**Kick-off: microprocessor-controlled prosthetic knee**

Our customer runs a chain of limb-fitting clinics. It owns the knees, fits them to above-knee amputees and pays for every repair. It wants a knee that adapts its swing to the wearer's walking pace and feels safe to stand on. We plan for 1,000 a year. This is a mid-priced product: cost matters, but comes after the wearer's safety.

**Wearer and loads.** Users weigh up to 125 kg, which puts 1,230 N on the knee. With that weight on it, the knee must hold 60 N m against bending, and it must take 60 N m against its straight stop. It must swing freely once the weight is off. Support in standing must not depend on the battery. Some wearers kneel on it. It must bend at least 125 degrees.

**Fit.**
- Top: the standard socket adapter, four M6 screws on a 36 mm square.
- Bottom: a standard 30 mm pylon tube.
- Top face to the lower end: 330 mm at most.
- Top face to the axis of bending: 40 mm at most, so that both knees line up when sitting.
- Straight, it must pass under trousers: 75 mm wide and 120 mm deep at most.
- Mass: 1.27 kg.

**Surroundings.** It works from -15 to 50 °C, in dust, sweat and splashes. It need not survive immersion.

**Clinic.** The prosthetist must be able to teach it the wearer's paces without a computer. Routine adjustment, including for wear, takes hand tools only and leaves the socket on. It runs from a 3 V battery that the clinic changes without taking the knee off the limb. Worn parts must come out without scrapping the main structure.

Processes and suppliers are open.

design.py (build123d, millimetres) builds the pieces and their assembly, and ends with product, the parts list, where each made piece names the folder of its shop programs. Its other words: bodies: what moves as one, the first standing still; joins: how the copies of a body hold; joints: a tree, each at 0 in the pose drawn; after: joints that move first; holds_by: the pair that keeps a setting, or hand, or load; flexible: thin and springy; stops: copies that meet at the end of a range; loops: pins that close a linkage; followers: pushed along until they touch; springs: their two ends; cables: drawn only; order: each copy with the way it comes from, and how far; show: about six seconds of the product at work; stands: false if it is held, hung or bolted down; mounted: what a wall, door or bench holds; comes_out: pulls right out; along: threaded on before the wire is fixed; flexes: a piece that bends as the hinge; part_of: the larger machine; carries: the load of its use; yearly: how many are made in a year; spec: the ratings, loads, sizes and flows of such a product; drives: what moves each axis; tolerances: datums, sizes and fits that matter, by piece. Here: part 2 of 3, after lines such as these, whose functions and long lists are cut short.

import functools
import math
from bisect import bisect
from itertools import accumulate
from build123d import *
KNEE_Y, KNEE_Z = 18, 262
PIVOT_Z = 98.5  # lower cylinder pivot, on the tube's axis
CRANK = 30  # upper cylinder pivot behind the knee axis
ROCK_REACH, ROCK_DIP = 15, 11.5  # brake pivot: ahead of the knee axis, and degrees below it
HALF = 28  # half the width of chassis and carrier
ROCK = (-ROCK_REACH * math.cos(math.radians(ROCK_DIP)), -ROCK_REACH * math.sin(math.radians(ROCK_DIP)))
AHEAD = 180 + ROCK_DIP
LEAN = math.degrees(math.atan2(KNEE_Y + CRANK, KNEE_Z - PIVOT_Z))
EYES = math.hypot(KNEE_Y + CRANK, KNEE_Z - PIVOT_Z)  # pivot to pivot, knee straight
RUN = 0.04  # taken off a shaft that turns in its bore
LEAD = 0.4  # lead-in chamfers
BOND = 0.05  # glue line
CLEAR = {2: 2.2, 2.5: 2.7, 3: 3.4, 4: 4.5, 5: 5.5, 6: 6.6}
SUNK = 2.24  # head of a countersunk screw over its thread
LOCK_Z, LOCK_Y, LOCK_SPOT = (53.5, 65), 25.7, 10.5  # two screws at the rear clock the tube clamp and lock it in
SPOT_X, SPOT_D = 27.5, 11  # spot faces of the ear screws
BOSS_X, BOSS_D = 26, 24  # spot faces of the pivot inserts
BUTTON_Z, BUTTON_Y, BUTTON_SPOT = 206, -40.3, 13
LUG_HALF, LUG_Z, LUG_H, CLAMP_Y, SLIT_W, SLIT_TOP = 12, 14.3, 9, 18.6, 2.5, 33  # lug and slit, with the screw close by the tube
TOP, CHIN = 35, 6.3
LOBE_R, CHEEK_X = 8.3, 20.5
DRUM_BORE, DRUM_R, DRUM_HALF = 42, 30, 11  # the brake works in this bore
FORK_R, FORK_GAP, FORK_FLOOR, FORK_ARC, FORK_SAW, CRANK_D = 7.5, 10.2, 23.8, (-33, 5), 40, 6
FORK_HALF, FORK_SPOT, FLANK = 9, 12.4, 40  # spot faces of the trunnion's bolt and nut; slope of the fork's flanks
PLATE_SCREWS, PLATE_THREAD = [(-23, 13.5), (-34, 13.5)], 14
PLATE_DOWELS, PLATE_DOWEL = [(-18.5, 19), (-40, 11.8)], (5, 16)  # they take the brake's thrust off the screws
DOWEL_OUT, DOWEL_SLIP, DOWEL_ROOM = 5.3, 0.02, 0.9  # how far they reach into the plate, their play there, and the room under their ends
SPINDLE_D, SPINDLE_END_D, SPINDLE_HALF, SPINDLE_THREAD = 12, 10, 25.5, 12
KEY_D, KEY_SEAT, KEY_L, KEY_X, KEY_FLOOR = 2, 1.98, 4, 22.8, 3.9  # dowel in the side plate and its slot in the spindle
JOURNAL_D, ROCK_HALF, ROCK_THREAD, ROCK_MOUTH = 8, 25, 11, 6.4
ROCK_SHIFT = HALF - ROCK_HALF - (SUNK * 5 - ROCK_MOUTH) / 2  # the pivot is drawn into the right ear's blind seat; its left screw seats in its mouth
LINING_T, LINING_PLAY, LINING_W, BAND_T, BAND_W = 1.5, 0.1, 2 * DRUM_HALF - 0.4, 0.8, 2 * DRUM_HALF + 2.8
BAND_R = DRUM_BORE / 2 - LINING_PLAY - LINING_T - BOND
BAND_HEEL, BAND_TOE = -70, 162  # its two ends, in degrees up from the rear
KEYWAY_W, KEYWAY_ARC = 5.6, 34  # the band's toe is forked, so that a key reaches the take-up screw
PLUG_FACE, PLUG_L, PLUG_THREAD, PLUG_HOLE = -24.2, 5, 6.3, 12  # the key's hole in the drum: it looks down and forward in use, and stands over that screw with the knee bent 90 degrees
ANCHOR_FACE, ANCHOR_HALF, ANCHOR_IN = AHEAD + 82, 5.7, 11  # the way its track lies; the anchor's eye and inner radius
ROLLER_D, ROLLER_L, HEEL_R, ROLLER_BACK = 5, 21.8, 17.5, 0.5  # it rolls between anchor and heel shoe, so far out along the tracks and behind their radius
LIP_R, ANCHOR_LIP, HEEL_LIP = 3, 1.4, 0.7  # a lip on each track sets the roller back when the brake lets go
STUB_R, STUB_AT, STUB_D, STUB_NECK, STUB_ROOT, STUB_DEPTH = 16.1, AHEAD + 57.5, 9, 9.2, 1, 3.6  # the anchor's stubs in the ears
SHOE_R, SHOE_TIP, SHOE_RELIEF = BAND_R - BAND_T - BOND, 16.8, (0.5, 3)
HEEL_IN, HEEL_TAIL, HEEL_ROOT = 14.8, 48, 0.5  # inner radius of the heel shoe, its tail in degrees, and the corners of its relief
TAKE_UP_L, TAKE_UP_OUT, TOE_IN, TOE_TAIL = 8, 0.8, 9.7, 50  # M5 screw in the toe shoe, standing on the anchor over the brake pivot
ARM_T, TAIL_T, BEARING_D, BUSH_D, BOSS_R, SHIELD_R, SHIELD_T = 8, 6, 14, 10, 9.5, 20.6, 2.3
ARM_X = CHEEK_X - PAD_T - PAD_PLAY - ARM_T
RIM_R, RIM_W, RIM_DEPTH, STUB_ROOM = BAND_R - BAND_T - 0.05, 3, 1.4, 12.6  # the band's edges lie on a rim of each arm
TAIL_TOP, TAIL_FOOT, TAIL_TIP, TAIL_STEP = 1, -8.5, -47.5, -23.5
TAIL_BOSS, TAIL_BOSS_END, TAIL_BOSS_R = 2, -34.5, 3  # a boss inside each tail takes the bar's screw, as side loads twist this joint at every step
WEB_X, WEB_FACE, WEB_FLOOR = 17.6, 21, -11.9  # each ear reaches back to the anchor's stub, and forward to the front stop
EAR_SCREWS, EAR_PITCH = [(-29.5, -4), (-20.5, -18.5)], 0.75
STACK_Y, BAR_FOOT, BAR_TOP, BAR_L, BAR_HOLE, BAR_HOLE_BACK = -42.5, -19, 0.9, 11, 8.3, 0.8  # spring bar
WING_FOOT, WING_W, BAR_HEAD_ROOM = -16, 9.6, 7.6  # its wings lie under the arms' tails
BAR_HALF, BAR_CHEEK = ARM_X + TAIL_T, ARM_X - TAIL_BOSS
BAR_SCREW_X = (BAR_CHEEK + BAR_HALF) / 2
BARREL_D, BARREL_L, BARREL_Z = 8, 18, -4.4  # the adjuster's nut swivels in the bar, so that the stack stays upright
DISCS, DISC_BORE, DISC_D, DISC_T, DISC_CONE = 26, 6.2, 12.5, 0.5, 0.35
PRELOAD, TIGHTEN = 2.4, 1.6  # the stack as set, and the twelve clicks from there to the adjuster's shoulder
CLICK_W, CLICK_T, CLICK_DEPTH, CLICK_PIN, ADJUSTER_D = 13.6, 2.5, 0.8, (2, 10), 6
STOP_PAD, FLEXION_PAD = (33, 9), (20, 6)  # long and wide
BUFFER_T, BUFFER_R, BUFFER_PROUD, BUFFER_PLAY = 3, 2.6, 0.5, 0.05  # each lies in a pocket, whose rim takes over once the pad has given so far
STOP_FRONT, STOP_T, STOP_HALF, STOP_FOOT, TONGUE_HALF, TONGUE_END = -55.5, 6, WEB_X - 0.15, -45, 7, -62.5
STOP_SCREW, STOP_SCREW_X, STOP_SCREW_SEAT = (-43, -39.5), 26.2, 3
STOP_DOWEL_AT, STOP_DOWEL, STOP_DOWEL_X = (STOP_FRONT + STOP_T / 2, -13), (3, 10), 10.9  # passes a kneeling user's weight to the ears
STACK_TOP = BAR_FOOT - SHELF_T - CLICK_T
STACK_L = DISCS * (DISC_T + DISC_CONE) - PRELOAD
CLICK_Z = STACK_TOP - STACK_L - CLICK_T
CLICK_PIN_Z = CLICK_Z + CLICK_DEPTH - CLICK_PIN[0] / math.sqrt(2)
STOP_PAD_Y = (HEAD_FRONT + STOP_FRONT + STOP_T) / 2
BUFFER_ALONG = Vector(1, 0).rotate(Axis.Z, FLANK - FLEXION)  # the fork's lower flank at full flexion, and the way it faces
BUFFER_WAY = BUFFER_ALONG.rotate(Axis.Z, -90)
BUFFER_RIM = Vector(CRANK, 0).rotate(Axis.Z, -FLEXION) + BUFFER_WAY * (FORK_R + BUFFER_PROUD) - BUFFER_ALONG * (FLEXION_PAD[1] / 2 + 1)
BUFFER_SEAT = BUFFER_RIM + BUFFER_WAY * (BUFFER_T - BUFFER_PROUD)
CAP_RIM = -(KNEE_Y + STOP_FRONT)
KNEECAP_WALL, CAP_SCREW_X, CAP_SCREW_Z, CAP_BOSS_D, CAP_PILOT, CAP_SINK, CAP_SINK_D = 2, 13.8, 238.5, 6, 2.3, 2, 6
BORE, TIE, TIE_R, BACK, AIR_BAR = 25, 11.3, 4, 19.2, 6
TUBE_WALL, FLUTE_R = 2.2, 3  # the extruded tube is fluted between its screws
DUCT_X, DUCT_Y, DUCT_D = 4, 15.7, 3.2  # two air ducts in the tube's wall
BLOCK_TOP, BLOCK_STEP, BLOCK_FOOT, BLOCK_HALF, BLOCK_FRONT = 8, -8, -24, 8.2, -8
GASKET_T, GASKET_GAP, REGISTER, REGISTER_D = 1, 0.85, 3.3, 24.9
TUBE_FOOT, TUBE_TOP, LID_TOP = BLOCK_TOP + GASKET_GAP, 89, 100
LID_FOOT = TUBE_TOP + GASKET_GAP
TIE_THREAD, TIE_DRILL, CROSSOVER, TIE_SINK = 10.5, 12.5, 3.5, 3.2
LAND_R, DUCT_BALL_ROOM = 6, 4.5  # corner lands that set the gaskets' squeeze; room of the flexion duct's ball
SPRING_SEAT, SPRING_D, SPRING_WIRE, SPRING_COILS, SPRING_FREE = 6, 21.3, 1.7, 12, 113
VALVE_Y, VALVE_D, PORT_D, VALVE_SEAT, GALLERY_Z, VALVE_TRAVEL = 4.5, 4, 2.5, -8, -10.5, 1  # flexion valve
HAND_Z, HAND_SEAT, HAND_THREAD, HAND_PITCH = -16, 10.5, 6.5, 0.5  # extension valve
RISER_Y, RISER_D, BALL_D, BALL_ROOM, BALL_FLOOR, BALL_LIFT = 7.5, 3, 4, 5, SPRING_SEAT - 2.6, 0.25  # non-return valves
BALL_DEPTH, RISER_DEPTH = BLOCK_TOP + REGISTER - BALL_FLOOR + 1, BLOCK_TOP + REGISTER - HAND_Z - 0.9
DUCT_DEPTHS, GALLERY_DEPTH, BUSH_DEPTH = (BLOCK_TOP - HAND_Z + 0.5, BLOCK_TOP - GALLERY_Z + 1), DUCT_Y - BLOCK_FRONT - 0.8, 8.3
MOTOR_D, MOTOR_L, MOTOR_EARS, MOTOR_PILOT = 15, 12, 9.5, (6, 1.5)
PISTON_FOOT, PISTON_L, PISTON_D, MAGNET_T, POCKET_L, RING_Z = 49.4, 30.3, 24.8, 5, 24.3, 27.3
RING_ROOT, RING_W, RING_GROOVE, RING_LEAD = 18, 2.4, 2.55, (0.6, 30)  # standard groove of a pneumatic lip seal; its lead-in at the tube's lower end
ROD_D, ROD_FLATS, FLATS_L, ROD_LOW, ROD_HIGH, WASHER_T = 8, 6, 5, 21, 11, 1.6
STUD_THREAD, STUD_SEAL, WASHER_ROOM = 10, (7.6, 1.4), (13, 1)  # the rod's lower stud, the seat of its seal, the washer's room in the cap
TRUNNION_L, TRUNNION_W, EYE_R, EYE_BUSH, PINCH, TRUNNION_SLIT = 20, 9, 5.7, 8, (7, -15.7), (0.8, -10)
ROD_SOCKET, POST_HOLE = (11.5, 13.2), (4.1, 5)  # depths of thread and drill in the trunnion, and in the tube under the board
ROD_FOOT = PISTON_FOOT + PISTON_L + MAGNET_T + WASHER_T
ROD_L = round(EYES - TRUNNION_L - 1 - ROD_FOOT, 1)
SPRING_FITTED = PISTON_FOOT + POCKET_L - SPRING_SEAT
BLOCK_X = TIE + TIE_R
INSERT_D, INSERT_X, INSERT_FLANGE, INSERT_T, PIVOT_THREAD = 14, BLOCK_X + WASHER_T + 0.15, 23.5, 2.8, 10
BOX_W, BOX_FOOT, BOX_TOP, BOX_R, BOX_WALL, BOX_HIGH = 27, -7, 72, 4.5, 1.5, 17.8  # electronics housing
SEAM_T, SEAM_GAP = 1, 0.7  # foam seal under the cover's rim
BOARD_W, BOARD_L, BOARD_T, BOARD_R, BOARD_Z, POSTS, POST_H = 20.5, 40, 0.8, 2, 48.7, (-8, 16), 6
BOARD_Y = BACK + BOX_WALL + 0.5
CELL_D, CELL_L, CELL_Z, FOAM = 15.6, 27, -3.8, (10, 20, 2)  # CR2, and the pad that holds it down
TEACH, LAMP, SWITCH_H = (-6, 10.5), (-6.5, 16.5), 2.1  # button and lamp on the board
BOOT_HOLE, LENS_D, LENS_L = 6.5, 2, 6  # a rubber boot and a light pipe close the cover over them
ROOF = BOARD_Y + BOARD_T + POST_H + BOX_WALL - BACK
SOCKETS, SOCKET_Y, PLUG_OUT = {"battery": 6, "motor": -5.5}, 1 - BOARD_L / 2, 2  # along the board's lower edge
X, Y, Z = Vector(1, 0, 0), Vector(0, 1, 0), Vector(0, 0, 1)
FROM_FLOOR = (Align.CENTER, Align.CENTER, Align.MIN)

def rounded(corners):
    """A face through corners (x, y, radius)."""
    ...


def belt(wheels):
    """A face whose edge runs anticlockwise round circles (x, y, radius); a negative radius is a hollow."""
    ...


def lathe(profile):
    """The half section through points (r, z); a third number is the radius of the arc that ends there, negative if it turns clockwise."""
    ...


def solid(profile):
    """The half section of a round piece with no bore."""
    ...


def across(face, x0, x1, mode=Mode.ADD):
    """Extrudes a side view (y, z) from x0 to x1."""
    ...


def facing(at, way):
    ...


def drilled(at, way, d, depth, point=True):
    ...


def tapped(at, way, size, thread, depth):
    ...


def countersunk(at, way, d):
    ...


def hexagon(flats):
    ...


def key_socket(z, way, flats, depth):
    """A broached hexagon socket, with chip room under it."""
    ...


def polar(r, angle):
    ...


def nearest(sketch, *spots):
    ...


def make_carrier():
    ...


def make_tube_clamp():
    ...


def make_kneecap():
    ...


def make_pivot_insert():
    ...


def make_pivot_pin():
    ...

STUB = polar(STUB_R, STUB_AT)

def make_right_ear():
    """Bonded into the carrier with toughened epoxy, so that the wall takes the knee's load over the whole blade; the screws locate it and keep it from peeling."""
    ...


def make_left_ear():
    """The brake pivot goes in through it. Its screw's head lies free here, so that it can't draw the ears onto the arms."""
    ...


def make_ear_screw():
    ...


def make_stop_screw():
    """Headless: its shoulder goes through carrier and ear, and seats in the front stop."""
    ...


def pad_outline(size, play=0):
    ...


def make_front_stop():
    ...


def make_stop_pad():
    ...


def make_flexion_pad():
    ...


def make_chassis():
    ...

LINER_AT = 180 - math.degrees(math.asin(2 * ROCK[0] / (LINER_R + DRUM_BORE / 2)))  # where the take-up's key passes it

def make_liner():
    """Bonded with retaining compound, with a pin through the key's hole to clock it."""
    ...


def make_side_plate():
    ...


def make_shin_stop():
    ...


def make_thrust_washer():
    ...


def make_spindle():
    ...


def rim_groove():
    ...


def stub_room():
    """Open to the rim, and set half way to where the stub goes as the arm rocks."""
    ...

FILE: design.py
def make_right_arm():
    with BuildPart() as arm:
        with BuildSketch(Plane.YZ.offset(ARM_X)) as outline:
            add(belt([(0, 0, BOSS_R), (*ROCK, 7.3)]))
            add(rounded([(TAIL_TIP, TAIL_FOOT), (ROCK[0], TAIL_FOOT), (ROCK[0], TAIL_TOP), (TAIL_TIP, TAIL_TOP, 2)]))
            fillet(nearest(outline, (-20, TAIL_FOOT), (-21, TAIL_TOP)), 5.2)
        extrude(amount=ARM_T)
        across(belt([(0, 0, SHIELD_R), (-23.5, TAIL_TOP + 3.2, -3.2), (-35, TAIL_TOP, 0), (-35, TAIL_FOOT, 0), (-25, TAIL_FOOT - 5.2, -5.2)]),
               ARM_X, ARM_X + SHIELD_T)  # closes the drum, and keeps the band in it
        across(rounded([(TAIL_TIP, TAIL_FOOT), (TAIL_BOSS_END, TAIL_FOOT), (TAIL_BOSS_END, TAIL_TOP), (TAIL_TIP, TAIL_TOP, 2)]), BAR_CHEEK, ARM_X)
        with Locations((ARM_X - TAIL_BOSS_R, TAIL_BOSS_END, TAIL_FOOT)):  # the boss runs out into the tail with a radius
            Cylinder(TAIL_BOSS_R, TAIL_TOP - TAIL_FOOT, align=FROM_FLOOR, mode=Mode.SUBTRACT)
        across(rim_groove(), ARM_X, ARM_X + RIM_DEPTH, Mode.SUBTRACT)
        across(stub_room(), ARM_X, ARM_X + ARM_T, Mode.SUBTRACT)
        with Locations((ARM_X + TAIL_T, TAIL_STEP, 0)):  # the tail is thinner, so that the flat face goes inward
            Box(5, 30, 30, align=(Align.MIN, Align.MAX, Align.CENTER), mode=Mode.SUBTRACT)
        for spot, d in (((0, 0), BEARING_D), (ROCK, BUSH_D)):  # dry bushes, pressed in from inside: the outer face is the thrust face
            drilled((ARM_X, *spot), X, d, ARM_T)
            countersunk((ARM_X, *spot), X, d + 2 * LEAD)
        drilled((BAR_SCREW_X, STACK_Y, TAIL_FOOT), Z, 4, 10)
    return arm.part


def make_left_arm():
    with BuildPart() as arm:
        add(mirror(make_right_arm(), Plane.YZ, mode=Mode.PRIVATE))
    return arm.part


def curved_strip(inner, thick, start, arc, width):
    with BuildPart() as strip:
        with BuildSketch(Plane.XZ.rotated((0, 0, start))):
            with Locations((inner, 0)):
                Rectangle(thick, width, align=(Align.MIN, Align.CENTER))
        revolve(axis=Axis.Z, revolution_arc=arc)
    return strip.part


def make_brake_band():
    """An open ring about z, rolled a little tighter than it sits: it closes on the anchor, and lets go of the drum."""
    with BuildPart() as band:
        add(curved_strip(BAND_R - BAND_T, BAND_T, BAND_HEEL, BAND_TOE - BAND_HEEL, BAND_W))
        add(curved_strip(BAND_R - 2, 4, BAND_TOE - KEYWAY_ARC, KEYWAY_ARC + 5, KEYWAY_W), mode=Mode.SUBTRACT)
    return band.part


def lining_keyway():
    """Seen along the take-up screw."""
    with BuildSketch() as keyway:
        with Locations((ROCK[0] - 5, 0)):
            SlotCenterToCenter(10, KEYWAY_W)
    return keyway.face()


def make_lining():
    """Bought as strip, cut to the band's outline; hot-bonded to it and ground to size."""
    with BuildPart() as lining:
        add(curved_strip(BAND_R + BOND, LINING_T, BAND_HEEL, BAND_TOE - BAND_HEEL, LINING_W))
        extrude(Plane.XZ * lining_keyway(), amount=DRUM_BORE, dir=Y, mode=Mode.SUBTRACT)
    return lining.part


def shoe_blank(nose, tail):
    """About z. The band's end butts on the lip at y = 0, and is bonded to the tail beyond it."""
    with BuildSketch() as side:
        Circle(BAND_R)
        Rectangle(30, 30, align=(Align.MIN, Align.MIN), mode=Mode.SUBTRACT)
        Circle(SHOE_R)
        add(rounded([*nose, polar(30, tail), polar(SHOE_TIP, tail)]), mode=Mode.INTERSECT)
    return side.face()


def shoe(outline, root=0):
    with BuildPart() as piece:
        extrude(outline, amount=DRUM_HALF, both=True)
        floor, wide = SHOE_R - SHOE_RELIEF[0], SHOE_RELIEF[1]  # relief, so that the band seats square on the lip
        extrude(rounded([(floor, 0, root), (floor + 4, 0), (floor + 4, wide), (floor, wide, root)]), amount=DRUM_HALF, both=True, mode=Mode.SUBTRACT)
    return piece.part


def on_track(out, back):
    """A place so far out along the roller's tracks and so far behind their radius, from the knee axis."""
    return Vector(out, back).rotate(Axis.Z, ANCHOR_FACE)


ANCHOR_TRACK, HEEL_TRACK = ROLLER_BACK - ROLLER_D / 2, ROLLER_BACK + ROLLER_D / 2


def track_room(track, way):
    """What is cut away in front of a track. way: 1 for the anchor's, which looks to the rear and has its lip inward; -1 for the heel shoe's."""
    lip, far = HEEL_R - way * LIP_R, HEEL_R + way * 10
    corners = [(lip, track, LIP_R), (far, track, 0), (far, track + way * 10, 0), (lip, track + way * 10, 0)]
    return Rot(0, 0, ANCHOR_FACE) * rounded(corners)


def heel_outline():
    """Before its track is cut."""
    nose = [tuple(on_track(out, HEEL_TRACK - HEEL_LIP).rotate(Axis.Z, -BAND_HEEL))[:2] for out in (HEEL_IN, 30)]
    return shoe_blank(nose, HEEL_TAIL)


def make_heel_shoe():
    """The roller runs on its track; at rest it lies on the lip."""
    with BuildPart() as heel:
        add(shoe(heel_outline(), HEEL_ROOT))
        extrude(Rot(0, 0, -BAND_HEEL) * track_room(HEEL_TRACK, -1), amount=DRUM_HALF, both=True, mode=Mode.SUBTRACT)
    return heel.part


TOE_SOLE = ROCK[1] + ANCHOR_HALF + TAKE_UP_OUT


def on_toe(ahead, up):
    """A place ahead of and above the knee axis, in the toe shoe's coordinates."""
    return Vector(ahead, up).rotate(Axis.Z, BAND_TOE - 180)


def toe_outline():
    return shoe_blank([tuple(on_toe(ahead, TOE_SOLE))[:2] for ahead in (TOE_IN, 30)], TOE_TAIL)


def make_toe_shoe():
    """Its screw takes up the band: a turn gives back 0.26 of lining, and it has three. It is turned in until the knee drags, then back by a third of a turn."""
    with BuildPart() as toe:
        add(shoe(toe_outline()))
        drilled(on_toe(-ROCK[0], TOE_SOLE), on_toe(0, 1), 5, 15)
    return toe.part


def anchor_outline():
    """Before its track is cut."""
    with BuildSketch() as outline:
        Circle(ROCK_REACH + ANCHOR_HALF)
        Circle(ANCHOR_IN, mode=Mode.SUBTRACT)
        add(rounded([(0, 0), polar(40, AHEAD), *(tuple(on_track(out, ANCHOR_TRACK + ANCHOR_LIP))[:2] for out in (40, 5))]), mode=Mode.INTERSECT)
        with Locations(ROCK):
            Circle(ANCHOR_HALF)
        fillet(nearest(outline, polar(ANCHOR_IN, AHEAD + 18)), 8.5)
    return outline.face()


STUB_END, STUB_SEAT = WEB_X + STUB_DEPTH - 0.2, WEB_X - 1
STUB_OUT = [(STUB_NECK / 2 + STUB_ROOT, DRUM_HALF), (STUB_NECK / 2, DRUM_HALF + STUB_ROOT, -STUB_ROOT), (STUB_NECK / 2, STUB_SEAT), ((STUB_D - RUN) / 2, STUB_SEAT),
            ((STUB_D - RUN) / 2, STUB_END - LEAD), ((STUB_D - RUN) / 2 - LEAD, STUB_END)]


def make_anchor():
    """It stands still with the shin. Weight lowers the drum on it: the toe shoe stays on its round end, and its track drives the heel shoe round through the roller."""
    with BuildPart() as anchor:
        with Locations([facing((0, *STUB), X * side) for side in (-1, 1)]):
            add(Solid.revolve(solid(STUB_OUT), 360, Axis.Z))
        across(anchor_outline(), -STUB_END, STUB_END, Mode.INTERSECT)
        across(anchor_outline(), -DRUM_HALF, DRUM_HALF)
        across(track_room(ANCHOR_TRACK, 1), -STUB_END, STUB_END, Mode.SUBTRACT)
        drilled((-DRUM_HALF, *ROCK), X, JOURNAL_D, 2 * DRUM_HALF, point=False)
    return anchor.part


ROCK_END = [((JOURNAL_D - RUN) / 2 - 0.3, ROCK_HALF), ((JOURNAL_D - RUN) / 2, ROCK_HALF - 0.6)]


def make_brake_pivot():
    with BuildPart() as pin:
        revolve(solid([(r, -z) for r, z in ROCK_END] + ROCK_END[::-1]), Axis.Z)
        for side in (-1, 1):
            tapped((0, 0, side * ROCK_HALF), Z * -side, 5, ROCK_THREAD, ROCK_THREAD + 2.4)
            countersunk((0, 0, side * ROCK_HALF), Z * -side, ROCK_MOUTH)
    return pin.part


BUFFER_PLANE = Plane(origin=(0, BUFFER_SEAT.X, BUFFER_SEAT.Y), x_dir=X, z_dir=(0, -BUFFER_WAY.X, -BUFFER_WAY.Y))


def make_spring_bar():
    low = BUFFER_RIM + BUFFER_ALONG * ((BAR_FOOT - BUFFER_RIM.Y) / BUFFER_ALONG.Y)
    high = BUFFER_RIM - BUFFER_ALONG * (FLEXION_PAD[1] / 2 + 1.3)
    front, rear = STACK_Y - BAR_L / 2, STACK_Y + BAR_L / 2
    with BuildPart() as bar:
        across(rounded([(front + 0.8, BAR_FOOT), (low.X, low.Y), (high.X, high.Y), (rear + 1, BAR_TOP, 2), (front, BAR_TOP, 2), (front, TAIL_FOOT - 3)]),
               -ARM_X, ARM_X)  # its slanted nose carries the flexion pad
        with Locations(*((side * ARM_X, STACK_Y, TAIL_FOOT) for side in (-1, 1))):  # its cheeks lie between the tails' bosses, and space the arms
            Box(2 * TAIL_BOSS, 3 * BAR_L, BAR_TOP - TAIL_FOOT, align=FROM_FLOOR, mode=Mode.SUBTRACT)
        with Locations((0, STACK_Y, WING_FOOT)):
            Box(2 * BAR_HALF, WING_W, TAIL_FOOT - WING_FOOT, align=FROM_FLOOR)
        extrude(BUFFER_PLANE * pad_outline(FLEXION_PAD, BUFFER_PLAY), amount=BUFFER_T, mode=Mode.SUBTRACT)
        drilled((-ARM_X, STACK_Y, BARREL_Z), X, BARREL_D, 2 * ARM_X, point=False)
        drilled((0, STACK_Y + BAR_HOLE_BACK, BAR_FOOT), Z, BAR_HOLE, BAR_TOP - BAR_FOOT)
        for side in (-1, 1):
            drilled((side * BAR_SCREW_X, STACK_Y, WING_FOOT), Z, CLEAR[4], 9)
            drilled((side * BAR_SCREW_X, STACK_Y, WING_FOOT), -Z, BAR_HEAD_ROOM, 5, point=False)
    return bar.part


BARREL_END = [((BARREL_D - RUN) / 2 - LEAD, BARREL_L / 2), ((BARREL_D - RUN) / 2, BARREL_L / 2 - LEAD)]


def make_barrel_nut():
    with BuildPart() as nut:
        revolve(solid([(r, -z) for r, z in BARREL_END] + BARREL_END[::-1]), Axis.Z)
        drilled((-BARREL_D / 2, 0, 0), X, 5, BARREL_D)
    return nut.part


ADJUSTER_FOOT, ADJUSTER_STEP, ADJUSTER_TOP = CLICK_PIN_Z - 6.2, BARREL_Z - BARREL_D / 2 - TIGHTEN, 0
ADJUSTER_OUT = [(ADJUSTER_D / 2 - LEAD, ADJUSTER_FOOT), (ADJUSTER_D / 2, ADJUSTER_FOOT + LEAD), (ADJUSTER_D / 2, ADJUSTER_STEP), (1.95, ADJUSTER_STEP),
                (1.95, ADJUSTER_STEP + 1.1), (2.5, ADJUSTER_STEP + 1.1), (2.5, ADJUSTER_TOP - 0.5), (2, ADJUSTER_TOP)]
ADJUSTER_SOCKET = (2.5, 2.8)


def make_adjuster():
    """With the knee bent, a key reaches its upper socket from the front. Its shoulder meets the nut before the stack could go solid."""
    with BuildPart() as adjuster:
        revolve(solid(ADJUSTER_OUT), Axis.Z)
        drilled((-ADJUSTER_D / 2, 0, CLICK_PIN_Z), X, KEY_SEAT, ADJUSTER_D)
        key_socket(ADJUSTER_FOOT, 1, *ADJUSTER_SOCKET)
        key_socket(ADJUSTER_TOP, -1, *ADJUSTER_SOCKET)
    return adjuster.part


def click_outline():
    with BuildSketch() as outline:
        RectangleRounded(CLICK_W, CLICK_W, 1)
        Circle(DISC_BORE / 2, mode=Mode.SUBTRACT)
    return outline.face()


def make_click_washer():
    """Seats one end of the stack; the front stop keeps it from turning. The springs press the adjuster's pin into its grooves: six clicks a turn."""
    with BuildPart() as washer:
        extrude(click_outline(), amount=-CLICK_T)
        for angle in (0, 60, 120):
            groove = rounded([(0, -CLICK_DEPTH), (CLICK_DEPTH, 0), (-CLICK_DEPTH, 0)])
            extrude(Rot(0, 0, angle) * Plane.YZ.location * groove, amount=CLICK_W, both=True, mode=Mode.SUBTRACT)
    return washer.part


# ================================================================ cylinder
TIES = [(x * TIE, y * TIE) for x in (-1, 1) for y in (-1, 1)]
DUCTS = [(side * DUCT_X, DUCT_Y) for side in (-1, 1)]


def cylinder_outline():
    return belt([(TIE, -TIE, TIE_R), (TIE, TIE, TIE_R), (9, BACK - 3.5, 3.5), (-9, BACK - 3.5, 3.5), (-TIE, TIE, TIE_R), (-TIE, -TIE, TIE_R)])


def tube_outline():
    with BuildSketch() as outline:
        Circle(BORE / 2 + TUBE_WALL)
        add(belt([(TIE, TIE, TIE_R), (9, BACK - 3.5, 3.5), (-9, BACK - 3.5, 3.5), (-TIE, TIE, TIE_R)]))
        with Locations([(x, y) for x, y in TIES if y < 0]):
            Circle(TIE_R)
        fillet([corner for corner in outline.vertices() if abs(math.hypot(corner.X, corner.Y) - BORE / 2 - TUBE_WALL) < 0.01 and abs(corner.Y) > 1], FLUTE_R)
    return outline.face()


def lands(r):
    """Outboard of the four screws, where the covers seat on the tube."""
    return [Pos(Vector(tie) + Vector(tie).normalized() * LAND_R) * Circle(r, mode=Mode.PRIVATE).face() for tie in TIES]


def make_cylinder_tube():
    with BuildPart() as tube:
        with BuildSketch(Plane.XY.offset(TUBE_FOOT)):
            add(tube_outline())
            Circle(BORE / 2, mode=Mode.SUBTRACT)
            with Locations(DUCTS):
                Circle(DUCT_D / 2, mode=Mode.SUBTRACT)
        extrude(amount=TUBE_TOP - TUBE_FOOT)
        with BuildSketch(Plane.XY.offset(BLOCK_TOP)):
            add(lands(LAND_R))
            add(tube_outline(), mode=Mode.INTERSECT)
        extrude(amount=LID_FOOT - BLOCK_TOP)
        with BuildSketch(Plane.XY.offset(TUBE_TOP)):  # each duct opens into the upper chamber
            with Locations([(x, y - 3) for x, y in DUCTS]):
                SlotCenterToCenter(6, DUCT_D, rotation=90)
        extrude(amount=-CROSSOVER, mode=Mode.SUBTRACT)
        drilled((*DUCTS[1], TUBE_TOP), -Z, DUCT_BALL_ROOM, CROSSOVER, point=False)  # a ball on the flexion duct keeps extension to the hand needle
        countersunk((0, 0, TUBE_TOP), -Z, BORE + 2 * LEAD)
        with Locations((0, 0, TUBE_FOOT)):  # the piston goes in from below, so that its seal passes no port
            Cone(BORE / 2 + RING_LEAD[0], BORE / 2, RING_LEAD[0] / math.tan(math.radians(RING_LEAD[1])), align=FROM_FLOOR, mode=Mode.SUBTRACT)
        for z, way in ((TUBE_FOOT, Z), (TUBE_TOP, -Z)):
            for x, y in TIES:
                tapped((x, y, z - way.Z * GASKET_GAP), way, 3, TIE_THREAD, TIE_DRILL)
        for z in POSTS:
            tapped((0, BACK, BOARD_Z + z), -Y, 2.5, *POST_HOLE)
    return tube.part


def make_gasket():
    with BuildPart() as gasket:
        with BuildSketch():
            add(tube_outline())
            Circle(BORE / 2 + 0.1, mode=Mode.SUBTRACT)
            with Locations(DUCTS):
                Circle(DUCT_D / 2, mode=Mode.SUBTRACT)
            with Locations(TIES):
                Circle(CLEAR[3] / 2, mode=Mode.SUBTRACT)
            add(lands(LAND_R + 0.3), mode=Mode.SUBTRACT)
        extrude(amount=GASKET_T)
    return gasket.part


def register(z, way):
    """The spigot that centres an end cover in the tube."""
    revolve(solid([(REGISTER_D / 2, z), (REGISTER_D / 2, z + way * (REGISTER - LEAD)), (REGISTER_D / 2 - LEAD, z + way * REGISTER)]), Axis.Z)


def make_valve_block():
    with BuildPart() as block:
        extrude(Plane.XY.offset(BLOCK_STEP) * cylinder_outline(), amount=BLOCK_TOP - BLOCK_STEP)
        with BuildSketch(Plane.XY.offset(BLOCK_FOOT)):
            add(rounded([(-BLOCK_HALF, BLOCK_FRONT, 1), (BLOCK_HALF, BLOCK_FRONT, 1), (BLOCK_HALF, BACK), (-BLOCK_HALF, BACK)]))
        extrude(amount=BLOCK_STEP - BLOCK_FOOT)
        register(BLOCK_TOP, 1)
        drilled((0, 0, SPRING_SEAT), Z, SPRING_D + 0.4, BLOCK_TOP + REGISTER - SPRING_SEAT, point=False)
        for x, y in TIES:
            drilled((x, y, BLOCK_STEP), Z, CLEAR[3], 20)
        for side in (-1, 1):
            drilled((side * BLOCK_X, 0, 0), X * -side, BUSH_D, BUSH_DEPTH, point=False)
            countersunk((side * BLOCK_X, 0, 0), X * -side, BUSH_D + 2 * LEAD)
            tapped((DUCT_X, VALVE_Y + side * MOTOR_EARS, BLOCK_FOOT), Z, 2, 5, 6)
        # flexion: lower chamber, port, motor's needle, gallery, duct, ball, upper chamber
        drilled((DUCT_X, VALVE_Y, SPRING_SEAT), -Z, PORT_D, SPRING_SEAT - VALVE_SEAT)
        drilled((DUCT_X, VALVE_Y, BLOCK_FOOT), Z, VALVE_D, VALVE_SEAT - BLOCK_FOOT)
        drilled((DUCT_X, VALVE_Y, BLOCK_FOOT), Z, MOTOR_PILOT[0], MOTOR_PILOT[1] + 0.1, point=False)
        countersunk((DUCT_X, VALVE_Y, BLOCK_FOOT + MOTOR_PILOT[1] + 0.1), Z, VALVE_D + 2 * LEAD)
        tapped((DUCT_X, BLOCK_FRONT, GALLERY_Z), Y, 3, 5, GALLERY_DEPTH)
        drilled((DUCT_X, DUCT_Y, BLOCK_TOP), -Z, DUCT_D, DUCT_DEPTHS[1])
        # extension: upper chamber, duct, hand-set needle, riser, ball, lower chamber
        drilled((-DUCT_X, DUCT_Y, BLOCK_TOP), -Z, DUCT_D, DUCT_DEPTHS[0])
        drilled((-DUCT_X, BLOCK_FRONT, HAND_Z), Y, PORT_D, GALLERY_DEPTH)
        drilled((-DUCT_X, BLOCK_FRONT, HAND_Z), Y, VALVE_D, HAND_SEAT - BLOCK_FRONT)
        drilled((-DUCT_X, BLOCK_FRONT, HAND_Z), Y, 5 - HAND_PITCH, HAND_THREAD + 1)
        drilled((-DUCT_X, BLOCK_FRONT, HAND_Z), Y, 5, HAND_THREAD, point=False)
        drilled((-DUCT_X, RISER_Y, BLOCK_TOP + REGISTER), -Z, RISER_D, RISER_DEPTH)
        drilled((-DUCT_X, RISER_Y, BLOCK_TOP + REGISTER), -Z, BALL_ROOM, BALL_DEPTH)
    return block.part


GLAND_DEPTH = 9.7


def make_cylinder_cap():
    with BuildPart() as cap:
        extrude(Plane.XY.offset(LID_FOOT) * cylinder_outline(), amount=LID_TOP - LID_FOOT)
        register(LID_FOOT, -1)
        drilled((0, 0, LID_TOP), -Z, ROD_D + 0.2, 15)
        drilled((0, 0, LID_FOOT - REGISTER), Z, *WASHER_ROOM, point=False)
        drilled((0, 0, LID_TOP), -Z, BUSH_D, GLAND_DEPTH, point=False)  # the rod's bush, with its seal under it
        countersunk((0, 0, LID_TOP), -Z, BUSH_D + 2 * LEAD)
        for x, y in TIES:
            drilled((x, y, LID_TOP), -Z, CLEAR[3], 12)
            drilled((x, y, LID_TOP), -Z, 6, TIE_SINK, point=False)
    return cap.part


PISTON_OUT = [(PISTON_D / 2 - 0.6, 0), (PISTON_D / 2, 0.6), (PISTON_D / 2, RING_Z - RING_GROOVE / 2), (RING_ROOT / 2, RING_Z - RING_GROOVE / 2),
              (RING_ROOT / 2, RING_Z + RING_GROOVE / 2), (PISTON_D / 2, RING_Z + RING_GROOVE / 2),
              (PISTON_D / 2, PISTON_L - LEAD), (PISTON_D / 2 - LEAD, PISTON_L), (4.9, PISTON_L), (4.9, PISTON_L + MAGNET_T - 0.2), (4.7, PISTON_L + MAGNET_T)]
POCKET_D, STUD_HOLE = 22, 6.1


def make_piston():
    with BuildPart() as piston:
        revolve(solid(PISTON_OUT), Axis.Z)
        drilled((0, 0, 0), Z, POCKET_D, POCKET_L, point=False)
        Hole(STUD_HOLE / 2)
        drilled((0, 0, PISTON_L + MAGNET_T), -Z, *STUD_SEAL, point=False)
    return piston.part


ROD_SHOULDER = [(3.6, 0), ((ROD_D - 0.05) / 2, 0.8)]  # the two M6 studs, each from its tip to its shoulder at z = 0
LOWER_STUD = [(2.3, -ROD_LOW), (3, 0.7 - ROD_LOW), (3, 0), *ROD_SHOULDER]
UPPER_STUD = [(2.3, -ROD_HIGH), (3, 0.7 - ROD_HIGH), (3, -1.5), (2.3, -1.5), (2.3, 0), *ROD_SHOULDER]


def make_piston_rod():
    with BuildPart() as rod:
        revolve(solid(LOWER_STUD + [(r, ROD_L - z) for r, z in reversed(UPPER_STUD)]), Axis.Z)
        with Locations((0, ROD_FLATS / 2 + 1, ROD_L - FLATS_L), (0, -ROD_FLATS / 2 - 1, ROD_L - FLATS_L)):
            Box(ROD_D, 2, FLATS_L, align=FROM_FLOOR, mode=Mode.SUBTRACT)
    return rod.part


def make_trunnion():
    half = TRUNNION_W / 2
    with BuildPart() as trunnion:
        with BuildSketch(Plane.YZ) as outline:
            add(rounded([(-half, 0), (-half, -TRUNNION_L), (PINCH[0] + 3.8, -TRUNNION_L, 2.5), (PINCH[0] + 3.8, PINCH[1] + 4, 2.5), (half, PINCH[1] + 6, 3.2), (half, 0)]))
            Circle(EYE_R)
            fillet(nearest(outline, (-half, -3.5), (half, -3.5)), 3.2)
        extrude(amount=half, both=True)
        drilled((-half, 0, 0), X, EYE_BUSH, TRUNNION_W)
        countersunk((-half, 0, 0), X, EYE_BUSH + 2 * LEAD)
        tapped((0, 0, -TRUNNION_L), Z, 6, *ROD_SOCKET)
        with Locations((0, 0, TRUNNION_SLIT[1])):
            Box(TRUNNION_SLIT[0], 30, 15, align=(Align.CENTER, Align.CENTER, Align.MAX), mode=Mode.SUBTRACT)
        drilled((-half, *PINCH), X, CLEAR[3], half, point=False)
        drilled((0, *PINCH), X, 3, half, point=False)
    return trunnion.part


BOLT_SHOULDER = 0.2 - 2 * FORK_HALF
CRANK_BOLT_OUT = [(2, -25.2), (2.5, -24.7), (2.5, BOLT_SHOULDER - 1.5), (1.95, BOLT_SHOULDER - 1.5), (1.95, BOLT_SHOULDER), (2.7, BOLT_SHOULDER),
                  ((CRANK_D - 0.03) / 2, BOLT_SHOULDER + 0.5), ((CRANK_D - 0.03) / 2, 0), (4.75, 0), (4.75, 2.5), (4.25, 3)]

def make_crank_bolt():
    with BuildPart() as bolt:
        revolve(solid(CRANK_BOLT_OUT), Axis.Z)
        key_socket(3, -1, 3, 2.2)
    return bolt.part


def needle(stem, root):
    """From the seal's groove to the point; the cone's foot is at z = 0."""
    land = (VALVE_D - 0.06) / 2
    return [(land, -stem - 2.4), (root / 2, -stem - 2.4), (root / 2, -stem - 0.9), (land, -stem - 0.9), (land, -stem - 0.3), (land - 0.3, -stem), (1.4, -stem), (1.4, 0), (0.6, 4.5)]


NEEDLE_STEM, NEEDLE_SHUT = 4, 0.4  # the cone's foot lies this far before the seat when the valve is shut
MOTOR_GROOVE, HAND_GROOVE = 2.25, 2.4  # the motor's seal is squeezed lightly; the other holds its needle as set
FLEXION_NEEDLE_OUT = [(VALVE_D / 2 - 0.3, -12), ((VALVE_D - 0.06) / 2, -11.7), *needle(NEEDLE_STEM, MOTOR_GROOVE)]
EXTENSION_NEEDLE_OUT = [(2.15, -17.6), (2.5, -17.25), (2.5, -12.6), ((VALVE_D - 0.06) / 2, -12), *needle(NEEDLE_STEM, HAND_GROOVE)]


def make_flexion_needle():
    with BuildPart() as pin:
        revolve(solid(FLEXION_NEEDLE_OUT), Axis.Z)
        tapped((0, 0, FLEXION_NEEDLE_OUT[0][1]), Z, 2, 3.7, 4.4)
    return pin.part


def make_extension_needle():
    with BuildPart() as pin:
        revolve(solid(EXTENSION_NEEDLE_OUT), Axis.Z)
        key_socket(EXTENSION_NEEDLE_OUT[0][1], 1, 2.5, 2.5)
    return pin.part


def make_assist_spring():
    with BuildPart() as spring:
        Cylinder(SPRING_D / 2, SPRING_FITTED, align=FROM_FLOOR)
        Hole(SPRING_D / 2 - SPRING_WIRE)
    return spring.part


# ================================================================ electronics, lying on their backs: y along the cylinder, z away from it
BOX_MID = (BOX_FOOT + BOX_TOP) / 2
LEAD_X = -9.3  # the motor's lead runs up beside the cell
LIP_H, LIP_T, BOX_EDGE = 2.2, 1.1, 3
COVER_Z, NOTCH_W = BOX_WALL + SEAM_GAP, 2.6


def box_outline(inset):
    half = BOX_W / 2 - inset
    return rounded([(x, y, BOX_R - inset) for x, y in ((-half, BOX_FOOT + inset), (half, BOX_FOOT + inset), (half, BOX_TOP - inset), (-half, BOX_TOP - inset))])


def make_electronics_base():
    with BuildPart() as base:
        extrude(box_outline(0), amount=BOX_WALL)
        with BuildSketch(Plane.XY.offset(BOX_WALL)):  # lip that locates the cover
            add(box_outline(BOX_WALL + 0.15))
            add(box_outline(BOX_WALL + 0.15 + LIP_T), mode=Mode.SUBTRACT)
            with Locations((LEAD_X + 0.8, BOX_FOOT + 2)):
                Rectangle(7.5, 6, mode=Mode.SUBTRACT)
        extrude(amount=LIP_H)
        with BuildSketch(Plane.XY.offset(BOX_WALL)):  # ribs that cradle the cell
            with Locations((0, CELL_Z + CELL_L + 1)):
                Rectangle(5, 1.1)
            with Locations((-6.6, CELL_Z + CELL_L / 2), (6.6, CELL_Z + CELL_L / 2)):
                Rectangle(1.1, 18)
        extrude(amount=2.5)
        with Locations([(0, BOARD_Z + z, BOX_WALL) for z in POSTS]):
            Cylinder(3, BOARD_Y - BACK - BOX_WALL, align=FROM_FLOOR)
            Hole(CLEAR[2.5] / 2)
    return base.part


def cover_body(inset):
    """The cover's outside, or the room in it: deep over the cell, shallow over the board."""
    step = CELL_Z + CELL_L + 2.5 - inset * 0.4
    with BuildPart() as body:
        extrude(box_outline(inset), amount=BOX_HIGH - inset, taper=1.5)
        low = ROOF - COVER_Z - inset
        across(rounded([(step - 2, BOX_HIGH + 2 - inset, 0), (step + 7.5, low, 2 + inset), (BOX_TOP + 1, low), (BOX_TOP + 1, 30), (step - 2, 30)]), -BOX_W, BOX_W, Mode.SUBTRACT)
        fillet(body.edges().filter_by(Axis.X).group_by(Axis.Z)[-1].sort_by(Axis.Y)[-1], BOX_R - inset)
        fillet(body.edges().filter_by(Axis.X).group_by(Axis.Z)[-1].sort_by(Axis.Y)[0], BOX_EDGE - inset)  # runs on all round the roof
    return body.part


def cover_holes():
    with BuildPart() as holes:
        for spot, d in [*(((0, z), CLEAR[2.5]) for z in POSTS), (TEACH, BOOT_HOLE), (LAMP, LENS_D + 2 * BOND)]:
            with Locations((spot[0], BOARD_Z + spot[1], ROOF - COVER_Z - 3)):
                Cylinder(d / 2, 4, align=FROM_FLOOR)
    return holes.part


def cover_notch():
    """The motor's lead comes in here."""
    with BuildPart() as notch:
        with Locations((LEAD_X + 1, BOX_FOOT + 1, 0)):
            Box(NOTCH_W, 4, NOTCH_W - SEAM_GAP, align=FROM_FLOOR)
    return notch.part


def make_electronics_cover():
    with BuildPart() as cover:
        add(cover_body(0))
        add(cover_body(BOX_WALL), mode=Mode.SUBTRACT)
        add([cover_holes(), cover_notch()], mode=Mode.SUBTRACT)
    return cover.part


def make_seam_seal():
    # closed-cell foam; its two ends press on the cable's sleeve
    with BuildPart() as seal:
        with BuildSketch():
            add(box_outline(0))
            add(box_outline(BOX_WALL + 0.1), mode=Mode.SUBTRACT)
            with Locations((LEAD_X + 1, BOX_FOOT + 1)):
                Rectangle(NOTCH_W, 4, mode=Mode.SUBTRACT)
        extrude(amount=SEAM_T)
    return seal.part


BOOT_R, BOOT_TIP = BOOT_HOLE / 2 + 0.1, SWITCH_H + 0.2 - POST_H - BOX_WALL
BOOT_OUT = [(BOOT_R - 0.1, -BOX_WALL - 1.2), (BOOT_R + 0.4, -BOX_WALL - 0.4), (BOOT_R + 0.4, -BOX_WALL), (BOOT_R, -BOX_WALL), (BOOT_R, 0), (BOOT_R + 0.9, 0),
            (BOOT_R + 0.8, 0.6), (1.5, 1), (1.2, 1.5)]
BOOT_IN = [(1.2, BOOT_TIP), (1.3, 0.4), (BOOT_R - 0.9, 0.2), (BOOT_R - 0.8, -BOX_WALL - 1.2)]


def make_teach_button():
    """Snaps into the cover, whose outside is z = 0. Its stem hangs from a membrane, just over the switch."""
    with BuildPart() as boot:
        revolve(solid(BOOT_IN + BOOT_OUT), Axis.Z)
    return boot.part


def make_board():  # conformally coated after test, with its switch and sockets masked
    with BuildPart() as board:
        with BuildSketch():
            RectangleRounded(BOARD_W, BOARD_L, BOARD_R)
            with Locations([(0, z) for z in POSTS]):
                Circle(CLEAR[2.5] / 2, mode=Mode.SUBTRACT)
        extrude(amount=BOARD_T)
    return board.part


# ================================================================ bought parts
def make_screw(size, length, head):
    """Socket screws: "cap" ISO 4762, "sunk" ISO 10642, "button" ISO 7380, "set" ISO 4026."""
    r, key = size / 2, {2: 1.5, 2.5: 2, 3: 2.5, 4: 3, 5: 4, 6: 5}[size]
    cap = {2: 1.9, 2.5: 2.25, 3: 2.75, 4: 3.5, 5: 4.25, 6: 5}[size]
    dome = {2.5: 2.3, 5: 4.75, 6: 5.25}.get(size)
    top = {"cap": [(r, 0), (cap, 0), (cap, 0.9 * size), (cap - 0.1 * size, size)], "sunk": [(r, r - SUNK * r), (SUNK * r, 0)],
           "button": [(r, 0), (dome, 0), (dome, 0.08 * size), (0.8 * r, 0.55 * size, 0.95 * size)], "set": [(r, 0)]}[head]
    flats = {"cap": key, "sunk": {4: 2.5, 5: 3, 6: 4}.get(size), "button": {2.5: 1.5, 5: 3, 6: 4}.get(size), "set": r}[head]
    with BuildPart() as screw:
        revolve(solid([(0.8 * r, -length), (r, 0.1 * size - length), *top]), Axis.Z)
        extrude(Plane.XY.offset(top[-1][1]) * hexagon(flats), amount=-0.4 * size, mode=Mode.SUBTRACT)
    return screw.part


def make_tapping_screw():
    with BuildPart() as screw:
        revolve(solid([(0.3, -9.5), (1.45, -7.2), (1.45, 0), (2.75, 0), (2.75, 1.4), (1.8, 2.4)]), Axis.Z)
        with Locations((0, 0, 2.4)):
            Box(3, 0.6, 2.4, mode=Mode.SUBTRACT)
            Box(0.6, 3, 2.4, mode=Mode.SUBTRACT)
    return screw.part


def make_lock_nut(size):
    flats, body, whole, collar = {5: (8, 4.7, 6.2, 7.4), 6: (10, 5.2, 7, 9.4)}[size]
    with BuildPart() as nut:
        extrude(hexagon(flats), amount=body)
        Cylinder(collar / 2, whole, align=FROM_FLOOR)
        Hole(size / 2)
    return nut.part


def make_foam_pad():
    with BuildPart() as pad:
        Box(*FOAM, align=(Align.CENTER, Align.CENTER, Align.MAX))
    return pad.part


def make_ring(bore, outside, length):
    """Washers, bushes and the ring magnet."""
    with BuildPart() as ring:
        Cylinder(outside / 2, length, align=FROM_FLOOR)
        Hole(bore / 2)
    return ring.part


def make_dowel(d, length):
    with BuildPart() as dowel:
        Cylinder(d / 2, length, align=FROM_FLOOR)
        chamfer(dowel.edges().filter_by(GeomType.CIRCLE), 0.1 * d)
    return dowel.part


def make_roller():
    with BuildPart() as roller:
        Cylinder(ROLLER_D / 2, ROLLER_L, align=FROM_FLOOR)
        chamfer(roller.edges().filter_by(GeomType.CIRCLE), 0.3)
    return roller.part


def make_o_ring(bore, cord):
    with BuildPart() as ring:
        Torus((bore + cord) / 2, cord / 2)
    return ring.part


def make_ball(d):
    with BuildPart() as ball:
        Sphere(d / 2)
    return ball.part


def make_disc_stack():
    """Face to face in pairs, with a rim at each end."""
    pitch, bore, rim = STACK_L / DISCS, DISC_BORE / 2, DISC_D / 2
    rise = pitch - DISC_T
    inner, outer = [], []
    for k in range(DISCS):
        up = k % 2 == 0
        inner += [(bore, k * pitch + rise * up), (bore, k * pitch + rise * up + DISC_T)] + [(rim - 0.2, (k + 1) * pitch)] * (not up and k < DISCS - 1)
        outer += [(rim, k * pitch + rise * (not up)), (rim, k * pitch + rise * (not up) + DISC_T)] + [(bore + 0.2, (k + 1) * pitch)] * up
    with BuildPart() as stack:
        revolve(lathe(outer + inner[::-1]), Axis.Z)
    return stack.part


def make_lip_seal():
    """Two thin lips, one for each way."""
    root, lip, half = RING_ROOT / 2 - 0.1, BORE / 2 + 0.1, RING_W / 2
    side = [(root, half - 0.2), (root + 0.6, half), (lip - 1.9, half), (lip - 1.5, 0.4), (lip - 0.5, half), (lip, half - 0.3)]
    with BuildPart() as seal:
        revolve(lathe([(r, -z) for r, z in side] + [(lip - 0.6, 0)] + side[::-1]), Axis.Z)
    return seal.part


def make_light_pipe():
    with BuildPart() as pipe:
        revolve(solid([(LENS_D / 2, -LENS_L), (LENS_D / 2, 0), (LENS_D / 2 + 0.4, 0), (LENS_D / 2 + 0.4, 0.3), (0.5, 0.8, 1.5)]), Axis.Z)
    return pipe.part


def make_stepper():
    """Its flange lies under z = 0, its pilot above."""
    with BuildPart() as motor:
        with BuildSketch():
            SlotCenterToCenter(2 * MOTOR_EARS, 5, rotation=90)
            with Locations((0, MOTOR_EARS), (0, -MOTOR_EARS)):
                Circle(CLEAR[2] / 2, mode=Mode.SUBTRACT)
        extrude(amount=-1)
        revolve(solid([(3, -MOTOR_L - 1), (3, -MOTOR_L), (MOTOR_D / 2 - 0.5, -MOTOR_L), (MOTOR_D / 2, 0.5 - MOTOR_L), (MOTOR_D / 2, 0),
                       (MOTOR_PILOT[0] / 2 - 0.02, 0), (MOTOR_PILOT[0] / 2 - 0.02, MOTOR_PILOT[1])]), Axis.Z)
        with Locations((MOTOR_D / 2, 0, -MOTOR_L / 2)):  # where its lead leaves
            Box(3, 6, 5)
        drilled((0, 0, MOTOR_PILOT[1]), -Z, 3.05, MOTOR_L, point=False)
    return motor.part


def make_stepper_plunger():
    with BuildPart() as plunger:
        revolve(solid([(1.5, -11), (1.5, 0), (1, 0), (1, 3)]), Axis.Z)
    return plunger.part


def make_cell():
    with BuildPart() as cell:
        revolve(solid([(CELL_D / 2 - 0.6, 0), (CELL_D / 2, 0.6), (CELL_D / 2, CELL_L - 1.7), (CELL_D / 2 - 0.6, CELL_L - 1.1), (2.8, CELL_L - 1.1), (2.8, CELL_L)]), Axis.Z)
    return cell.part


def make_socket(ways):
    """JST SH, 1 mm pitch, side entry: it stands on z = 0, its mouth at y = 0 faces -y."""
    with BuildPart() as socket:
        Box(ways + 2, 4.25, 2.9, align=(Align.CENTER, Align.MIN, Align.MIN))
        extrude(Plane.XZ * plug_section(ways), amount=-3, mode=Mode.SUBTRACT)
    return socket.part


def plug_section(ways, grip=0):
    half = ways / 2 + grip
    right = [(half + 0.3, 0.4 - grip), (half + 0.3, 1.5), (half + 0.6, 1.5), (half + 0.6, 2.4 + grip)]  # the ribs key it
    return rounded(right + [(-x, z) for x, z in reversed(right)])


def make_plug(ways):
    with BuildPart() as plug:
        extrude(Plane.XZ * plug_section(ways, 0.02), amount=-3)
        with Locations((0, 0, 0.1)):
            Box(ways + 1.2, PLUG_OUT, 2.7, align=(Align.CENTER, Align.MAX, Align.MIN))
    return plug.part


def make_standoff():
    with BuildPart() as post:
        extrude(hexagon(4.5), amount=POST_H)
        Cylinder(1.25, 6, align=(Align.CENTER, Align.CENTER, Align.MAX))
        drilled((0, 0, POST_H), -Z, 2.5, 4.5, point=False)
    return post.part


# ================================================================ places
HEAD = Location((0, KNEE_Y, KNEE_Z))
CYLINDER = Location((0, 0, PIVOT_Z), (-LEAN, 0, 0))
BACKPACK = CYLINDER * Plane(origin=(0, BACK, 0), x_dir=-X, z_dir=Y).location
DRUM = HEAD * Plane.YZ.location
HEEL, TOE = DRUM * Rot(0, 0, BAND_HEEL), DRUM * Rot(0, 0, BAND_TOE) * Rot(180, 0, 0)
STACK = HEAD * Pos(0, STACK_Y, 0)
ROLLER = on_track(HEEL_R, ROLLER_BACK)
VALVE_Z = VALVE_SEAT - NEEDLE_SHUT - VALVE_TRAVEL
HAND_Y = HAND_SEAT - NEEDLE_SHUT - HAND_PITCH
CELL_Y, LEAD_Y = BACK + BOX_WALL + CELL_D / 2, BACK + BOX_WALL + 1.3
PLUG_Y, PLUG_Z = BOARD_Y + BOARD_T + 1.5, BOARD_Z + SOCKET_Y - PLUG_OUT
SIDES = (-1, 1)


def socket_place(name):
    return BACKPACK * Pos(SOCKETS[name], BOARD_Z + SOCKET_Y, BOARD_Y - BACK + BOARD_T)


def point(place, *spot):
    return [round(v, 3) for v in (place * Location(spot)).position]


def way(place, *direction):
    return [round(b - a, 4) for a, b in zip(place.position, (place * Location(direction)).position)]


if __name__ == "__main__":
    insert, pivot_pin, ear_screw, stop_screw, shin_stop, thrust_washer = make_pivot_insert(), make_pivot_pin(), make_ear_screw(), make_stop_screw(), make_shin_stop(), make_thrust_washer()
    click_washer, gasket, standoff, tapping_screw = make_click_washer(), make_gasket(), make_standoff(), make_tapping_screw()
    small_screw, ball = make_screw(2.5, 5, "button"), make_ball(BALL_D)
    assembly = Compound(children=[
        Location((0, 0, 0)) * make_carrier(),  # Carrier-1
        Location((0, 0, 0)) * make_tube_clamp(),  # Tube clamp-1
        facing((-LUG_HALF, CLAMP_Y, LUG_Z), -X) * make_screw(5, 20, "cap"),  # Clamp screw-1
        *[facing((0, LOCK_Y, z), Y) * make_screw(5, 8, "button") for z in LOCK_Z],  # Lock screw with thread lock
        Location((0, 0, 0)) * make_kneecap(),  # Kneecap-1
        *[facing((s * CAP_SCREW_X, STOP_T - CAP_SINK - CAP_RIM, CAP_SCREW_Z), Y) * tapping_screw for s in SIDES],  # Kneecap screw
        *[facing((s * BOSS_X, 0, PIVOT_Z), X * s) * insert for s in SIDES],  # Pivot insert
        *[facing((s * (BOSS_X + INSERT_T), 0, PIVOT_Z), X * s) * pivot_pin for s in SIDES],  # Pivot pin
        *[facing((s * (BLOCK_X + 0.05), 0, PIVOT_Z), X * s) * make_ring(8.4, 16, WASHER_T) for s in SIDES],  # Lower thrust washer
        HEAD * make_left_ear(),  # Left ear-1
        HEAD * make_right_ear(),  # Right ear-1
        *[HEAD * facing((s * SPOT_X, *spot), X * s) * ear_screw for s in SIDES for spot in EAR_SCREWS],  # Ear screw
        HEAD * make_anchor(),  # Brake anchor-1
        HEAD * facing((-ROCK_SHIFT, *ROCK), X) * make_brake_pivot(),  # Brake pivot-1
        *[HEAD * facing((s * HALF, *ROCK), X * s) * make_screw(5, 12, "sunk") for s in SIDES],  # Pivot screw with thread lock
        HEAD * make_front_stop(),  # Front stop-1
        HEAD * Pos(0, STOP_PAD_Y, CHIN - BUFFER_T) * make_stop_pad(),  # Stop pad-1
        *[HEAD * facing((s * STOP_DOWEL_X, *STOP_DOWEL_AT), X * s) * make_dowel(*STOP_DOWEL) for s in SIDES],  # Stop dowel
        *[HEAD * facing((s * STOP_SCREW_X, *STOP_SCREW), X * s) * stop_screw for s in SIDES],  # Stop screw with thread lock
        facing((0, BUTTON_Y, BUTTON_Z), -Y) * make_ring(6.4, 12, WASHER_T),  # Front washer-1
        facing((0, BUTTON_Y - WASHER_T, BUTTON_Z), -Y) * make_screw(6, 10, "button"),  # Front screw-1
        HEAD * make_left_arm(),  # Left brake arm-1
        HEAD * make_right_arm(),  # Right brake arm-1
        *[HEAD * facing((s * ARM_X, 0, 0), X * s) * make_ring(SPINDLE_D, BEARING_D, ARM_T) for s in SIDES],  # Knee bush
        *[HEAD * facing((s * ARM_X, *ROCK), X * s) * make_ring(JOURNAL_D, BUSH_D, ARM_T) for s in SIDES],  # Arm bush
        *[HEAD * facing((s * (ARM_X + ARM_T), *ROCK), X * s) * thrust_washer for s in SIDES],  # Arm thrust washer
        DRUM * make_brake_band(),  # Brake band-1
        DRUM * make_lining(),  # Brake lining-1
        HEEL * make_heel_shoe(),  # Heel shoe-1
        DRUM * Pos(ROLLER + Z * -ROLLER_L / 2) * make_roller(),  # Heel roller-1
        TOE * make_toe_shoe(),  # Toe shoe-1
        HEAD * Pos(0, ROCK[0], ROCK[1] + ANCHOR_HALF + TAKE_UP_L) * make_screw(5, TAKE_UP_L, "set"),  # Take-up screw with thread lock-1
        HEAD * make_spring_bar(),  # Spring bar-1
        HEAD * BUFFER_PLANE.location * make_flexion_pad(),  # Flexion pad-1
        *[HEAD * facing((s * BAR_SCREW_X, STACK_Y, WING_FOOT), -Z) * make_screw(4, 16, "cap") for s in SIDES],  # Bar screw with thread lock
        STACK * Plane(origin=(0, 0, BARREL_Z), x_dir=Z, z_dir=X).location * make_barrel_nut(),  # Barrel nut-1
        STACK * make_adjuster(),  # Click adjuster-1
        STACK * facing((-CLICK_PIN[1] / 2, 0, CLICK_PIN_Z), X) * make_dowel(*CLICK_PIN),  # Click pin-1
        STACK * Pos(0, 0, STACK_TOP + CLICK_T) * click_washer,  # Click washer-1
        STACK * Pos(0, 0, CLICK_Z) * Rot(180, 0, 0) * click_washer,  # Click washer-2
        STACK * Pos(0, 0, STACK_TOP - STACK_L) * make_disc_stack(),  # Disc spring stack-1
        HEAD * make_chassis(),  # Chassis-1
        DRUM * Rot(0, 0, LINER_AT) * make_liner(),  # Drum liner-1
        HEAD * facing((0, PLUG_FACE, ROCK[0]), -Y) * make_screw(5, PLUG_L, "set"),  # Drum plug with thread seal-1
        HEAD * make_side_plate(),  # Side plate-1
        *[HEAD * facing((-CHEEK_X - DOWEL_OUT, *spot), X) * make_dowel(*PLATE_DOWEL) for spot in PLATE_DOWELS],  # Plate dowel
        *[HEAD * facing((-HALF, *spot), -X) * make_screw(4, 20, "sunk") for spot in PLATE_SCREWS],  # Plate screw with thread lock
        HEAD * facing((-KEY_X, 0, -KEY_FLOOR - 0.1), -Z) * make_dowel(KEY_D, KEY_L),  # Spindle dowel-1
        HEAD * Plane(origin=(0, 0, 0), x_dir=Y, z_dir=X).location * make_spindle(),  # Spindle-1
        *[HEAD * facing((s * HALF, 0, 0), X * s) * make_screw(6, 12, "sunk") for s in SIDES],  # Spindle screw with thread lock
        *[HEAD * facing((s * CHEEK_X, 0, 0), X * -s) * shin_stop for s in SIDES],  # Shin stop
        HEAD * facing((-FORK_HALF, CRANK, 0), -X) * make_crank_bolt(),  # Trunnion bolt-1
        HEAD * facing((FORK_HALF, CRANK, 0), X) * make_lock_nut(5),  # Trunnion nut-1
        *[HEAD * facing((s * (TRUNNION_W / 2 + 0.05), CRANK, 0), X * s) * make_ring(6.1, 11, 0.5) for s in SIDES],  # Upper thrust washer
        CYLINDER * make_valve_block(),  # Valve block-1
        CYLINDER * make_cylinder_tube(),  # Cylinder tube-1
        CYLINDER * make_cylinder_cap(),  # Cylinder cap-1
        *[CYLINDER * Pos(0, 0, z - (GASKET_T - GASKET_GAP) / 2) * gasket for z in (BLOCK_TOP, TUBE_TOP)],  # Cylinder gasket
        *[CYLINDER * facing((x, y, BLOCK_STEP), -Z) * make_screw(3, 25, "cap") for x, y in TIES],  # Block screw
        *[CYLINDER * Pos(x, y, LID_TOP - TIE_SINK) * make_screw(3, 16, "cap") for x, y in TIES],  # Cap screw
        *[CYLINDER * facing((s * BLOCK_X, 0, 0), X * -s) * make_ring(JOURNAL_D, BUSH_D, 8) for s in SIDES],  # Cylinder bush
        CYLINDER * facing((0, 0, LID_TOP), -Z) * make_ring(ROD_D, BUSH_D, 8),  # Cylinder bush-3
        CYLINDER * Pos(0, 0, LID_TOP - GLAND_DEPTH + 0.8) * make_o_ring(8, 1.2),  # Rod seal-1
        CYLINDER * Pos(0, 0, SPRING_SEAT) * make_assist_spring(),  # Assist spring-1
        CYLINDER * Pos(-DUCT_X, RISER_Y, BALL_FLOOR - 1 - 0.6 + math.sqrt(BALL_D ** 2 - RISER_D ** 2) / 2 + BALL_LIFT) * ball,  # Check valve ball-1
        CYLINDER * Pos(*DUCTS[1], TUBE_TOP - CROSSOVER + math.sqrt(BALL_D ** 2 - DUCT_D ** 2) / 2 + 2 * BALL_LIFT) * ball,  # Check valve ball-2
        CYLINDER * facing((DUCT_X, BLOCK_FRONT, GALLERY_Z), -Y) * make_screw(3, 4, "set"),  # Gallery plug with thread seal-1
        CYLINDER * facing((-DUCT_X, HAND_Y, HAND_Z), Y) * make_extension_needle(),  # Extension needle-1
        CYLINDER * facing((-DUCT_X, HAND_Y - NEEDLE_STEM - 1.65, HAND_Z), Y) * make_o_ring(2.2, 1),  # Needle seal-1
        CYLINDER * Pos(DUCT_X, VALVE_Y, VALVE_Z) * make_flexion_needle(),  # Flexion needle-1
        CYLINDER * Pos(DUCT_X, VALVE_Y, VALVE_Z - NEEDLE_STEM - 1.65) * make_o_ring(2.2, 1),  # Needle seal-2
        CYLINDER * Pos(DUCT_X, VALVE_Y, BLOCK_FOOT) * make_stepper(),  # Valve stepper-1
        CYLINDER * Pos(DUCT_X, VALVE_Y, VALVE_Z + FLEXION_NEEDLE_OUT[0][1]) * make_stepper_plunger(),  # Valve stepper plunger-1
        *[CYLINDER * facing((DUCT_X, VALVE_Y + s * MOTOR_EARS, BLOCK_FOOT - 1), -Z) * make_screw(2, 5, "cap") for s in SIDES],  # Stepper screw
        CYLINDER * Pos(0, 0, PISTON_FOOT) * make_piston(),  # Piston-1
        CYLINDER * Pos(0, 0, PISTON_FOOT + RING_Z) * make_lip_seal(),  # Piston seal-1
        CYLINDER * Pos(0, 0, PISTON_FOOT + PISTON_L) * make_ring(10, 20, MAGNET_T),  # Piston magnet-1
        CYLINDER * Pos(0, 0, ROD_FOOT - WASHER_T) * make_ring(6.4, 12, WASHER_T),  # Piston washer-1
        CYLINDER * Pos(0, 0, ROD_FOOT - WASHER_T - STUD_SEAL[1] / 2) * make_o_ring(6, 1),  # Stud seal-1
        CYLINDER * facing((0, 0, PISTON_FOOT + POCKET_L), -Z) * make_lock_nut(6),  # Piston nut-1
        CYLINDER * Pos(0, 0, ROD_FOOT) * make_piston_rod(),  # Piston rod-1
        CYLINDER * Pos(0, 0, EYES) * make_trunnion(),  # Trunnion-1
        CYLINDER * facing((-3, 0, EYES), X) * make_ring(CRANK_D, EYE_BUSH, 6),  # Trunnion bush-1
        CYLINDER * facing((-TRUNNION_W / 2, PINCH[0], EYES + PINCH[1]), -X) * make_screw(3, 8, "cap"),  # Trunnion clamp screw-1
